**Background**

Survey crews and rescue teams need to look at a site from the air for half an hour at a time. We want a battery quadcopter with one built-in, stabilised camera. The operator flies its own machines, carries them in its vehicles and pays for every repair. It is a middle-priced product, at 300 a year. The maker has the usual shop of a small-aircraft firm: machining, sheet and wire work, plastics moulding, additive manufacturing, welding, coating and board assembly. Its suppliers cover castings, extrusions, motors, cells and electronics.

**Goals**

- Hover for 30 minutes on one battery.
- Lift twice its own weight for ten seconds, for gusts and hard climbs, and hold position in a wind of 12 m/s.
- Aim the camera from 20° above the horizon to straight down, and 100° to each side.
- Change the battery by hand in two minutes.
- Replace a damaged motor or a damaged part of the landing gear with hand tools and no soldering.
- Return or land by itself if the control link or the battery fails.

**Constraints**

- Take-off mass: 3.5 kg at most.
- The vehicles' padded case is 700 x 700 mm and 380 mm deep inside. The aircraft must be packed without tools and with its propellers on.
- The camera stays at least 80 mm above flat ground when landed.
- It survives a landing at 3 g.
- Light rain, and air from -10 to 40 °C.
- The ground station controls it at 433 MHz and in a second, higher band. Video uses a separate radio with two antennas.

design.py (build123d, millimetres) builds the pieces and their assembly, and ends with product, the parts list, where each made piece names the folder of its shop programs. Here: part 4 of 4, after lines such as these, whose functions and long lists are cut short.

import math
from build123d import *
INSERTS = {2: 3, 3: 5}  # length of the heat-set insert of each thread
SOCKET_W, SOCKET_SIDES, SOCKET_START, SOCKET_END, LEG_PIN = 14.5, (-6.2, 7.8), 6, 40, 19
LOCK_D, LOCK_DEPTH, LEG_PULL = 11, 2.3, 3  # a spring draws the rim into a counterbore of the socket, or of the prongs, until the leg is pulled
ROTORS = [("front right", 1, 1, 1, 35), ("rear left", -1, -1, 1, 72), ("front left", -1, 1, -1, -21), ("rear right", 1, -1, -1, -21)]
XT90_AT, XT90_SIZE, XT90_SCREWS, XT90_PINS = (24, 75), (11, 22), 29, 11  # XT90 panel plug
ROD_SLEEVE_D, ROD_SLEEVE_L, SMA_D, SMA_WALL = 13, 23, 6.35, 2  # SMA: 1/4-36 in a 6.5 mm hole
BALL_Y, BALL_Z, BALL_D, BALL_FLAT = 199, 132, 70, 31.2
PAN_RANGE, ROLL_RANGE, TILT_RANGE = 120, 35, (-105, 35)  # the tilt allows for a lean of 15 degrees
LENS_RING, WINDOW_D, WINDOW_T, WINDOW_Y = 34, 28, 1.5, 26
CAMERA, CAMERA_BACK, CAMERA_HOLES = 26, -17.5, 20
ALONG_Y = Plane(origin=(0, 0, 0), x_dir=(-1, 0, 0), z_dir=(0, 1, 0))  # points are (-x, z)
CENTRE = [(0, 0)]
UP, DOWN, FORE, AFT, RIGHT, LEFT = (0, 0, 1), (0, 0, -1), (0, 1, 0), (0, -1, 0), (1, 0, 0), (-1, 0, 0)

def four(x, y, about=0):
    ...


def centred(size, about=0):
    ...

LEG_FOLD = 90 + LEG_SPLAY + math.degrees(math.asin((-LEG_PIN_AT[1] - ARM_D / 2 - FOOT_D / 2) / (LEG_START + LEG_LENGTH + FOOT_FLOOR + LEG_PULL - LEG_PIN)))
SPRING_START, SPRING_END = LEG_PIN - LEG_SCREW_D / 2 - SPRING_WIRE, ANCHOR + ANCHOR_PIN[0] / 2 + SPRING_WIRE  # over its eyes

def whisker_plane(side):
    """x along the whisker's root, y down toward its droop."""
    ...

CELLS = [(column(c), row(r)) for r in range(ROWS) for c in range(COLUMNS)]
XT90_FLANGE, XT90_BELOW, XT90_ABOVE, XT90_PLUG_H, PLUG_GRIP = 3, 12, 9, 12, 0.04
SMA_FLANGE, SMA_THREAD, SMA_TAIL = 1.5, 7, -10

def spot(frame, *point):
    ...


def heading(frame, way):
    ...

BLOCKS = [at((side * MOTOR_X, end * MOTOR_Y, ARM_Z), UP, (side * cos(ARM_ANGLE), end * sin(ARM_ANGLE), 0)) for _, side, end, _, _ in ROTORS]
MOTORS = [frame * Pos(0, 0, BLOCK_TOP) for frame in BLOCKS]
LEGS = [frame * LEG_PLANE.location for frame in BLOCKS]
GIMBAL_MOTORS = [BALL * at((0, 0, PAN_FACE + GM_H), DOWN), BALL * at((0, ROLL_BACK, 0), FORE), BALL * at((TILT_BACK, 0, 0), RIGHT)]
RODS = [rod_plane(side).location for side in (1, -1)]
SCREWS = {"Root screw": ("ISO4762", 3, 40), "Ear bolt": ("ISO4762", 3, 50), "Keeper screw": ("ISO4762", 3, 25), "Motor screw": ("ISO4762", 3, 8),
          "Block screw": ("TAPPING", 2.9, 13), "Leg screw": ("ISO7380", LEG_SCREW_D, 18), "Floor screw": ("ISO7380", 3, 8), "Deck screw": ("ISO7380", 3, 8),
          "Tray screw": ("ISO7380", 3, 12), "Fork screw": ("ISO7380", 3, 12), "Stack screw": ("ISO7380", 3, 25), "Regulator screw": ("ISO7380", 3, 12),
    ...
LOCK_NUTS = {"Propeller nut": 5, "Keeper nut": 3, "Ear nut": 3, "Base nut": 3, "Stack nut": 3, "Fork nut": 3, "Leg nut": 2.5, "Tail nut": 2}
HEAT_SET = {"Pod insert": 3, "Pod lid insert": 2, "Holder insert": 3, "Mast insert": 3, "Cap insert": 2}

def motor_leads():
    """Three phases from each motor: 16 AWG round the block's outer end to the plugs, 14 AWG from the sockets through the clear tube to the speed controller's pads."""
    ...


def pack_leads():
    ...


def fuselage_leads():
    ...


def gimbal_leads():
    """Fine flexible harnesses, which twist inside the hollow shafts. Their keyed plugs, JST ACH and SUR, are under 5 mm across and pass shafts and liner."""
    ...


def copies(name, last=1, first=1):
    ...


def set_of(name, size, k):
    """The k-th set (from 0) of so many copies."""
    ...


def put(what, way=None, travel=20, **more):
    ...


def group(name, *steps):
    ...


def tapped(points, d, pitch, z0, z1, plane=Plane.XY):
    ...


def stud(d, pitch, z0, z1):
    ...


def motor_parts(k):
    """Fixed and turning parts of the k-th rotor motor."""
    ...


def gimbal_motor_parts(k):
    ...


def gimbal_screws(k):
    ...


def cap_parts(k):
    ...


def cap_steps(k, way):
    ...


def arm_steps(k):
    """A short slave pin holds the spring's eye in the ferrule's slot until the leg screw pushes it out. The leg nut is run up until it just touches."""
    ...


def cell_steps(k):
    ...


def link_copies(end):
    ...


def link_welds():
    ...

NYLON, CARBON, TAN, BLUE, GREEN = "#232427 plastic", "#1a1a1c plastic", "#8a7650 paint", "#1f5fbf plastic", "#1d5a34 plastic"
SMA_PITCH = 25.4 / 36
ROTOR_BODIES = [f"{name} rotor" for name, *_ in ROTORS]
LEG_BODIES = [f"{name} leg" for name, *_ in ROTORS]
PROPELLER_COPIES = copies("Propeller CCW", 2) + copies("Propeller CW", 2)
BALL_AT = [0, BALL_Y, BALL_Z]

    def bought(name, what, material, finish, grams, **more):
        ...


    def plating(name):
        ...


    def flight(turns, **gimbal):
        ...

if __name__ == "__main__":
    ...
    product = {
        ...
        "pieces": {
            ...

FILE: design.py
            **bought("Arm seal", "rubber sealing insert 14 x 12 with three 4.5 mm holes", "rubber", "black rubber", 1.4),
            **bought("Phase socket", "3.5 mm bullet socket, 60 A, sleeved", "brass", "black plastic", 0.7),
            **bought("Phase plug", "3.5 mm bullet plug, 60 A, sleeved", "brass", "black plastic", 0.7),
            **bought("Mast socket", "MMCX coaxial jack", "brass", "brass", 0.4),
            **bought("Mast plug", "MMCX coaxial plug", "brass", "brass", 0.4),
            **bought("Feed fuse", "leaded fuse 7 A 125 V in a shrink sleeve", "ceramic", "green plastic", 0.3),
            **bought("Cell ring", "self-adhesive fish-paper ring for 21700 cells", "card", "#4f6f5a paint", 0.08),
            **bought("Root washer", "conical spring washer DIN 6796 M3", "spring steel", "zinc steel", 0.14),
            **bought("Anchor pin", "slotted spring pin 1.5 x 8 to ISO 8752, 1.75 across when free", "stainless steel", "stainless steel", 0.07),
            **bought("Pin liner", "nylon tube 6 x 5", "PA6", "white plastic", 0.1),
            **bought("Damper", "silicone gimbal damper ball, 11 mm", "silicone", "black rubber", 0.8),
            **bought("Speed controller", "coated four-channel speed controller 6S 60 A with current sensor and heat sink, 20 x 20", "FR4", GREEN, 18),
            **bought("Capacitor", "low-ESR electrolytic capacitor 1000 uF 35 V, 12.5 x 20", "aluminium", "black plastic", 4),
            **bought("Flight controller", "flight controller 5 V 1.5 W with gyroscopes, accelerometers and barometer, 20 x 20", "FR4", GREEN, 6),
            **bought("Video radio", "video and telemetry radio 12 V 8 W with heat sink, 25.5 x 25.5", "aluminium", "#303236 paint", 20),
            **bought("Receiver", "two-band control receiver 5 V 0.5 W", "FR4", GREEN, 3),
            **bought("Safety button", "sealed momentary push button for an 8 mm hole", "PA6", "#b3261e plastic", 3),
            **bought("Feed board", "antenna balun board, two bands", "FR4", GREEN, 0.5),
            **bought("Video encoder", "video encoder board 5 V 2 W with heat sink", "FR4", GREEN, 12),
            **bought("Flow sensor", "optical flow and range sensor 5 V 0.5 W", "FR4", "black plastic", 4.5),
            **bought("Satellite receiver", "GNSS receiver with compass 5 V 0.2 W", "FR4", "#b9a98a plastic", 8),
            **bought("Gimbal controller", "three-axis brushless gimbal controller 12 V, 1.2 A a motor", "FR4", GREEN, 8),
            **bought("Inertial sensor", "gimbal inertial sensor board 3.3 V", "FR4", GREEN, 1),
            **bought("Camera", "camera module with lens, 12 V 2 W", "aluminium", "black plastic", 32,
                     threads=tapped(four(CAMERA_HOLES / 2, CAMERA_HOLES / 2), 2, 0.4, CAMERA_BACK, CAMERA_BACK + 5, ALONG_Y)),
            **bought("Window", "coated glass window 28 x 1.5", "glass", "clear", 2.3),
            **bought("Cell", "lithium-ion cell 21700, 3.6 V 5 Ah 30 A", "steel", "#8d939b plastic", 70),
            **bought("Protection board", "6S lithium protection board for flight packs: cell monitor, balancer, thermistor and 3 A charge cut-off", "FR4", GREEN, 4),
            **bought("Pack sleeve", "PVC heat-shrink sleeve, 240 mm flat", "PVC", BLUE, 10, flexible=True),
            **bought("Strap", "hook-and-loop battery strap 20 x 420 with buckle", "fabric", "#141415 plastic", 8),
            **bought("Power socket", "XT90 panel plug, 90 A", "PA6", "#e0a020 plastic", 9, threads=tapped([(0, y) for y in centred(XT90_SCREWS)], 2, 0.4, 0, XT90_FLANGE)),
            **bought("Power plug", "XT90 anti-spark cable socket, 90 A", "PA6", "#e0a020 plastic", 8),
            **bought("Data socket", "JST SM receptacle with panel lock, 4 ways", "PA6", "black plastic", 0.6),
            **bought("Data plug", "JST SM latching plug, 4 ways", "PA6", "black plastic", 0.4),
            **bought("SMA socket", "SMA bulkhead socket", "brass", "black paint", 3, threads=stud(SMA_D, SMA_PITCH, -4, 0) + stud(SMA_D, SMA_PITCH, SMA_WALL + SMA_FLANGE, SMA_WALL + SMA_FLANGE + SMA_THREAD)),
            **bought("SMA nut", "SMA bulkhead nut 1/4-36", "brass", "black paint", 0.4, threads=tapped(CENTRE, SMA_D, SMA_PITCH, -2, 0)),
            **bought("Rod antenna", "sleeve dipole antenna with SMA plug", "ABS", "#232427 plastic", 8,
                     threads=tapped(CENTRE, SMA_D, SMA_PITCH, SMA_WALL + SMA_FLANGE, SMA_WALL + SMA_FLANGE + SMA_THREAD + 0.5)),
            **bought("Stop pin", "slotted spring pin 2 x 6 to ISO 8752, 2.3 across when free", "spring steel", "blackened steel", 0.1),
            **{name: bought(name, "shielded ball bearing MR128ZZ, 8 x 12 x 3.5", "steel", "steel", 0.5)[name] for name in ("Idler inner ring", "Idler outer ring")},
            **{name: {"bought": f"{standard} {'' if standard == 'TAPPING' else 'M'}{d}x{length}", "finish": plating(name)} for name, (standard, d, length) in SCREWS.items()},
            **{name: {"bought": f"ISO10511 M{d}", "finish": plating(name)} for name, d in LOCK_NUTS.items()},
            **{name: {"bought": "ISO7089 M3"} for name in ("Motor washer", "Fork washer", "Mast washer", "Keeper washer")},
            "Stack washer": {"bought": "NYLON M3"},
            "Root nut": {"bought": "CLINCH M3"},
            **{name: {"bought": f"INSERT M{d}x{INSERTS[d]}"} for name, d in HEAT_SET.items()},
        },
        "bodies": {
            "frame": ["Bottom plate-1"],
            **{body: [*motor_parts(k)[1], PROPELLER_COPIES[k], f"Propeller nut-{k + 1}"] for k, body in enumerate(ROTOR_BODIES)},
            **{body: [f"{name}-{n}" for name in ("Ferrule", "Anchor pin", "Leg", "Foot")] for n, body in enumerate(LEG_BODIES, 1)},
            "pan arm": [*gimbal_motor_parts(0)[1], "Pan arm-1", *gimbal_motor_parts(1)[0], *gimbal_screws(1), *gimbal_screws(2), *cap_parts(0)],
            "yoke": [*gimbal_motor_parts(1)[1], "Yoke-1", *gimbal_motor_parts(2)[1], "Idler pin-1", "Pin liner-1", "Stop pin-1", "Idler inner ring-1", *gimbal_screws(3), *gimbal_screws(5),
                     *gimbal_screws(6), *cap_parts(1), *cap_parts(2)],
            "ball": [*gimbal_motor_parts(2)[0], "Cradle-1", "Idler outer ring-1", "Camera-1", "Inertial sensor-1", "Rear shell-1", "Front shell-1", "Window-1", "Camera cooler-1", "Camera pad-1",
                     *gimbal_screws(4), *copies("Camera screw", 4), *copies("Cradle screw", 2), *copies("Shell screw", 4)],
        },
        "joins": [
            # The inserts are melted into their holes with a hot tip, not pressed cold
            *[[name, f"{host}-1", "press"] for kind, host, count in (("Pod insert", "Pod", 4), ("Pod lid insert", "Pod", 4), ("Holder insert", "Antenna holder", 3), ("Mast insert", "Rear hull", 2))
              for name in copies(kind, count)],
            *[[name, "Pan arm-1" if k < 2 else "Yoke-1", "press"] for k, name in enumerate(copies("Cap insert", 6))],
            *[[name, f"Root plate-{k + 1}", "press"] for k in range(2) for name in set_of("Root nut", 4, k)],
            *[join for n, (_, side, *_) in enumerate(ROTORS, 1) for join in (
                *[[half, f"Arm-{n}", "clamp"] for half in (f"Root saddle-{2 - (side > 0)}", f"Root saddle-{4 - (side > 0)}", f"Motor block-{n}", f"Leg block-{n}")],
                [f"Arm bush-{n}", f"Arm-{n}", "glue"], [f"Arm seal-{n}", f"Arm-{n}", "glue"], *[[name, f"Arm seal-{n}", "glue"] for name in set_of("Phase socket", 3, n - 1)],
                [f"Anchor pin-{n}", f"Ferrule-{n}", "press"], [f"Leg-{n}", f"Ferrule-{n}", "glue"], [f"Foot-{n}", f"Leg-{n}", "glue"])],
            ["Feed fuse-1", "Speed controller-1", "solder"], ["Tail cover-1", "Deck-1", "glue"], ["Camera pad-1", "Camera-1", "glue"],
            *[[name, "Rear hull-1", "glue"] for name in copies("Mast socket", 2)], ["Safety button-1", "Rear hull-1", "glue"],
            ["Capacitor-1", "Speed controller-1", "solder"], ["Capacitor-1", "Bottom plate-1", "glue"], ["Gap pad-1", "Bottom plate-1", "glue"],
            ["Receiver-1", "Bottom plate-1", "glue"], ["Satellite receiver-1", "Tail box-1", "glue"], ["Inertial sensor-1", "Cradle-1", "glue"],  # on adhesive tape, so they peel off
            ["Mast-1", "Mast foot-1", "glue"], ["Mast-1", "Head left-1", "glue"], ["Whisker-1", "Head right-1", "glue"], ["Whisker-2", "Head left-1", "glue"],
            ["Feed board-1", "Head left-1", "glue"], ["Grip pad-1", "Battery tray-1", "glue"], ["Board barrier-1", "Cell holder-1", "glue"],
            ["Protection board-1", "Board barrier-1", "glue"], *[[ring, cell, "glue"] for ring, cell in zip(copies("Cell ring", len(CELLS)), copies("Cell", len(CELLS)))],
            *[[cell, holder, "glue"] for cell in copies("Cell", len(CELLS)) for holder in copies("Cell holder", 2)],  # so that the welds carry current only
            *link_welds(), *[[f"End sheet-{n}", f"Cell holder-{n}", "glue"] for n in (1, 2)], ["Pin liner-1", "Idler pin-1", "glue"], ["Stop pin-1", "Idler pin-1", "press"],
            *[[name, "Pack sleeve-1", "tie"] for name in copies("Strap", 2)],  # drawn tight through the buckle and closed by hook and loop
            ["Data socket-1", "Front hull-1", "snap"],
            # Plugged by hand; latches and sprung contacts hold them
            *[[f"{kind} plug-{k + 1}", f"{kind} socket-{k + 1}", "press"] for kind, count in (("Data", 1), ("Power", 1), ("Mast", 2), ("Phase", 12)) for k in range(count)],
            ["Idler outer ring-1", "Cradle-1", "glue"], ["Idler inner ring-1", "Idler pin-1", "glue"],  # retaining compound of a grade that can be taken apart
            ["Window-1", "Front shell-1", "glue"],
        ],
        "joints": [
            *[{"name": body, "type": "hinge", "on": "frame", "moves": body, "at": list(frame.position), "axis": list(UP)} for body, frame in zip(ROTOR_BODIES, MOTORS)],
            {"name": "pan", "type": "hinge", "on": "frame", "moves": "pan arm", "at": list(GIMBAL_MOTORS[0].position), "axis": list(UP), "range": [-PAN_RANGE, PAN_RANGE]},
            {"name": "roll", "type": "hinge", "on": "pan arm", "moves": "yoke", "at": list(GIMBAL_MOTORS[1].position), "axis": list(FORE), "range": [-ROLL_RANGE, ROLL_RANGE]},
            {"name": "tilt", "type": "hinge", "on": "yoke", "moves": "ball", "at": BALL_AT, "axis": list(RIGHT), "range": list(TILT_RANGE)},
            # A leg is pulled out of its lock and folded in under its arm by hand. Let go, out or folded, its spring draws the rim into the counterbore there.
            *[{"name": body, "type": "turn-slide", "on": "frame", "moves": body, "at": list(spot(leg, 0, 0, LEG_PIN - LEG_PULL)), "axis": list(heading(leg, UP)), "about": list(heading(frame, FORE)),
               "range": {"slide": [0, LEG_PULL], "turn": [0, LEG_FOLD]}, "after": {f"{body}.slide": LEG_PULL}, "holds_by": [f"Ferrule-{n}", f"Leg block-{n}"], "lifted": True}
              for n, (body, frame, leg) in enumerate(zip(LEG_BODIES, BLOCKS, LEGS), 1)],
        ],
        "stops": [{"joint": f"{body}.{move}", "at": end, "between": [f"{moving}-{n}", f"{fixed}-{n}"]} for n, body in enumerate(LEG_BODIES, 1) for move, end, moving, fixed in (
            ("slide", 0, "Ferrule", "Leg screw"), ("slide", LEG_PULL, "Ferrule", "Leg screw"), ("turn", 0, "Ferrule", "Leg block"), ("turn", LEG_FOLD, "Foot", "Arm"))],
        "springs": [{"copy": f"Leg spring-{n}", "from": ["frame", list(spot(leg, 0, 0, SPRING_START))], "to": [body, list(spot(leg, 0, 0, SPRING_END))]}
                    for n, (body, leg) in enumerate(zip(LEG_BODIES, LEGS), 1)],
        # A rotor motor gives 0.0106 N m an ampere: 35 A for good, 60 A at the peak; 6,300 rpm hold a hover and 8,900 give twice the weight.
        # One rotor reaches 12,000 rpm in a manoeuvre; the flight controller holds all four to 90 A, for ten seconds at a time, which is 10,000 rpm and 2.5 times the weight.
        "drives": [
            *[{"joint": body, "by": [f"Motor stator-{n}", f"Motor magnet ring-{n}"], "rated": 0.35, "peak": 0.6, "speed": 12000 * 6} for n, body in enumerate(ROTOR_BODIES, 1)],
            *[{"joint": joint, "by": [f"Gimbal motor stator-{n}", f"Gimbal motor rotor-{n}"], "rated": 0.04, "peak": 0.06, "speed": 90} for n, joint in enumerate(("pan", "roll", "tilt"), 1)],
        ],
        "tools": [{"on": "Camera-1", "at": [0, BALL_Y + WINDOW_Y, BALL_Z], "payload_kg": 0}],  # the camera is the only payload
        # Rails
        #   21.6 V, 90 A: the pack (6S3P, 15 Ah, 90 A), straight through the XT90 and 6 mm2 silicone leads to the speed controller and its 1000 uF; 23 A in a hover, 63 A at double thrust.
        #     Nothing in this line can open in flight. The protection board reports each group's voltage and the pack's temperature, and cuts only the charging lead in the data plug.
        #   21.6 V, 7 A: from the speed controller's battery pads through the feed fuse, which stands on the plus pad, and 20 AWG leads to J1 of the regulator board; 3.7 A at most.
        #   12 V, 5 A: regulator J4 to the gimbal controller alone. Three motors at their peak of 1.2 A, the camera and the controller take 3.9 A.
        #   12 V, 2 A: regulator J2, from a converter of its own, to the video radio: 0.7 A.
        #   5 V, 2 A: regulator J3 to the flight controller, which feeds receiver and satellite receiver; J5 to the video encoder; J6 to the flow sensor: 1 A in all.
        # Drives
        #   Each rotor motor: one 60 A channel of the speed controller, three 14 AWG leads inside its arm, three bullet plugs at the arm's end; no brake, and no sensor but its back voltage.
        #   Pan, roll and tilt motors with their encoders: the gimbal controller, by harnesses through the hollow shafts, the pan arm and the yoke's right arm.
        # Signals, each on one cable of several cores with keyed plugs
        #   Flight controller: ribbon to the speed controller; leads to protection board, receiver, satellite receiver, flow sensor, video radio, video encoder, gimbal controller and safety button.
        #   Camera: the yoke's left arm, gimbal controller, video encoder, video radio, two coaxial cables, the rod antennas.
        #   Receiver: two coaxial cables to the sockets under the mast's foot, two up the mast to the feed board, and from there to whiskers and bow-tie.
        # Stop: a radio command disarms it; on the ground the motors are blocked until the safety button frees them, and again once it has landed and is disarmed; it warns and lands on a lost link, at 3.0 V a cell or at 60 C in the pack; the XT90 is the only hard isolator.
        "cables": pack_leads() + motor_leads() + fuselage_leads() + gimbal_leads(),
        "order": [
            put("Bottom plate-1"), put("Cable grommet-1", UP), put(copies("Root saddle", 2), UP),
            *[step for k in range(len(ROTORS)) for step in (arm_steps(k), put(f"@arm {k + 1}", UP))],
            # The pegs set the four motor axes upright. The root screws are drawn to 0.6 N m from below, and their spring washers follow the nylon as it settles.
            put(copies("Root saddle", 4, 3), UP),
            *[step for k in range(2) for step in (group(f"root plate {k + 1}", put(f"Root plate-{k + 1}"), put(set_of("Root nut", 4, k), UP)), put(f"@root plate {k + 1}", UP))],
            put(copies("Root washer", 8), DOWN), put(copies("Root screw", 8), DOWN, 50), put(copies("Root cap", 2), UP),
            # The base nuts draw the speed controller down on its spacers and squeeze the gap pad; the flight controller floats above them.
            put(copies("Stack screw", 4), DOWN, 30), put(copies("Spacer", 8, 5), UP, 30), put("Gap pad-1", UP, 30), put("Speed controller-1", UP, 40),
            put(copies("Stack washer", 4), UP, 30), put(copies("Base nut", 4), UP, 30), put(["Capacitor-1", "Feed fuse-1"], UP, 40),
            put(copies("Long grommet", 4), UP, 30), put("Flight controller-1", UP, 30), put(copies("Top grommet", 4), UP), put(copies("Stack nut", 4), UP),
            put("Radio hatch-1", UP), put(copies("Hatch screw", 4), DOWN), put("Video radio-1", UP), put(copies("Radio screw", 4), UP), put("Receiver-1", UP),
            put(copies("Standoff", 8), UP), put(copies("Floor screw", 8), DOWN),
            group("pod", put("Pod-1"), put(copies("Pod insert", 4), UP), put(copies("Pod lid insert", 4), DOWN),
                  group("pod lid", put("Pod lid-1"), put(["Video encoder-1", "Flow sensor-1"], UP), put(copies("Board screw", 10, 5), UP)),
                  put("@pod lid", DOWN, 30), put(copies("Pod screw", 4), DOWN)),
            put("@pod", DOWN), put(copies("Spacer", 4), UP), put("Regulator board-1", UP, 50), put(copies("Regulator screw", 4), UP, 50),
            group("front hull", put("Front hull-1"), put(["Power socket-1", "Data socket-1"], UP), put(copies("Socket screw", 2), DOWN)), put("@front hull", UP, 50),
            group("rear hull", put("Rear hull-1"), put(copies("Mast insert", 2) + copies("Mast socket", 2), UP), put("Safety button-1", RIGHT)), put("@rear hull", UP, 50),
            group("antennas", put("Antenna holder-1"), put(copies("Holder insert", 3), DOWN),
                  *[step for n, rod in enumerate(RODS, 1) for step in (put(f"SMA socket-{n}", heading(rod, UP), 40), put(f"SMA nut-{n}", heading(rod, DOWN), 12),
                                                                       put(f"Rod antenna-{n}", heading(rod, UP), 30))]),
            put("@antennas", AFT, 30), put("Tail guard-1", DOWN), put(copies("Holder screw", 3), DOWN),
            group("deck", put("Deck-1"),
                  group("tail", put("Tail box-1"), put("Satellite receiver-1", UP)), put("@tail", DOWN), put(copies("Tail screw", 2), DOWN), put(copies("Tail nut", 2), UP),
                  put("Tail cover-1", UP),
                  put("Nose fork-1", UP), put(copies("Fork washer", 4), UP), put(copies("Fork screw", 4, 3), UP), put(copies("Fork nut", 2), DOWN)),
            put("@deck", UP, 30), put(copies("Deck screw", 2) + copies("Fork screw", 2), UP), put(copies("Ear bolt", 2), DOWN, 60), put(copies("Ear nut", 2), UP),
            put("Battery tray-1", UP), put(copies("Tray screw", 4), UP), put("Grip pad-1", UP),
            group("mast", put("Head left-1"), put("Feed board-1", RIGHT), put("Whisker-2", whisker_plane(-1).x_dir), put(["Mast-1", *copies("Bow-tie blade", 2)], RIGHT),
                  group("right half", put("Head right-1"), put("Whisker-1", whisker_plane(1).x_dir)), put("@right half", RIGHT), put(copies("Head screw", 3), RIGHT),
                  put("Mast foot-1", DOWN, 40)),
            put(copies("Mast plug", 2), UP), put("@mast", UP, 30), put(copies("Mast washer", 2), UP), put(copies("Mast screw", 2), UP),
            group("gimbal", put("Gimbal base-1"), put(sum(gimbal_motor_parts(0), []), DOWN), put(gimbal_screws(0), UP),
                  group("pan arm", put("Pan arm-1"), put(set_of("Cap insert", 2, 0), AFT), put(sum(gimbal_motor_parts(1), []), FORE), put(gimbal_screws(2), AFT)),
                  put("@pan arm", DOWN), put(gimbal_screws(1), DOWN),
                  group("yoke", put("Yoke-1"), put(set_of("Cap insert", 2, 1), RIGHT), put(set_of("Cap insert", 2, 2), LEFT)), put("@yoke", FORE), put(gimbal_screws(3), FORE),
                  group("ball", put("Cradle-1"), put(sum(gimbal_motor_parts(2), []), RIGHT), put(gimbal_screws(4), LEFT, 50),
                        put(["Idler outer ring-1", "Idler inner ring-1"], LEFT),
                        group("idler", put("Idler pin-1"), put(["Pin liner-1", "Stop pin-1"], RIGHT)), put("@idler", LEFT),
                        put("Camera-1", FORE, 40), put(copies("Camera screw", 4), AFT),
                        put("Inertial sensor-1", UP), put("Camera pad-1", AFT), put("Rear shell-1", AFT, 40), put("Camera cooler-1", AFT), put(copies("Cradle screw", 2), AFT),
                        group("front", put("Front shell-1"), put("Window-1", FORE)), put("@front", FORE, 40), put(copies("Shell screw", 4), AFT, 30)),
                  put("@ball", FORE, 70), put(gimbal_screws(5), RIGHT), put(gimbal_screws(6), LEFT), *cap_steps(0, AFT), *cap_steps(1, RIGHT), *cap_steps(2, LEFT),
                  put("Gimbal controller-1", UP), put(copies("Board screw", 4), UP)),
            # With the lid still off, the dampers' upper buttons are pulled through the floor and the fuselage's lead is plugged into the controller.
            put(copies("Damper", 4), UP), put("@gimbal", path=[[0, 0, 5], [0, 110, 0]]),
            put(copies("Keeper washer", 2), DOWN, 5), put(copies("Keeper screw", 2), DOWN, 28), put(copies("Keeper washer", 4, 3), UP), put(copies("Keeper nut", 2), UP),
            put("Gimbal lid-1", UP), put(copies("Lid screw", 4), UP),
            group("pack", put("Cell holder-2"), *[step for k in range(len(CELLS)) for step in cell_steps(k)], put("Cell holder-1", RIGHT),
                  put(link_copies(0), RIGHT), put(link_copies(1), LEFT),  # with their leads and taps already soldered on: no iron touches a link on a cell
                  put("Board barrier-1", RIGHT), put("Protection board-1", RIGHT), put("End sheet-1", RIGHT), put("End sheet-2", LEFT),
                  put("Pack sleeve-1", in_place="opened")),  # slid on as a wide band and shrunk with hot air
            put("@pack", UP), put(copies("Strap", 2), in_place="wound"),
            put(PROPELLER_COPIES, UP), put(copies("Propeller nut", 4), UP), put(["Data plug-1", "Power plug-1"], UP),
        ],
        "show": [
            {"move": flight(2, tilt=-45), "seconds": 1.2, "steady": True},
            {"move": flight(5, pan=70, roll=20), "seconds": 1.2, "steady": True},
            {"move": flight(9, pan=-70, roll=-20), "seconds": 1.6, "steady": True},
            {"move": flight(12, pan=0, roll=0, tilt=-90), "seconds": 1.2, "steady": True},
            {"move": flight(15, tilt=0), "seconds": 1.2, "steady": True},
        ],
        "spec": {"grams": 2800, "volts": 21.6, "watts": 475, "run_hours": 0.5,
                 "loads": [{"on": "Battery tray-1", "newtons": 60, "way": list(DOWN)}]},  # with its own weight, a landing at 3 g
    }
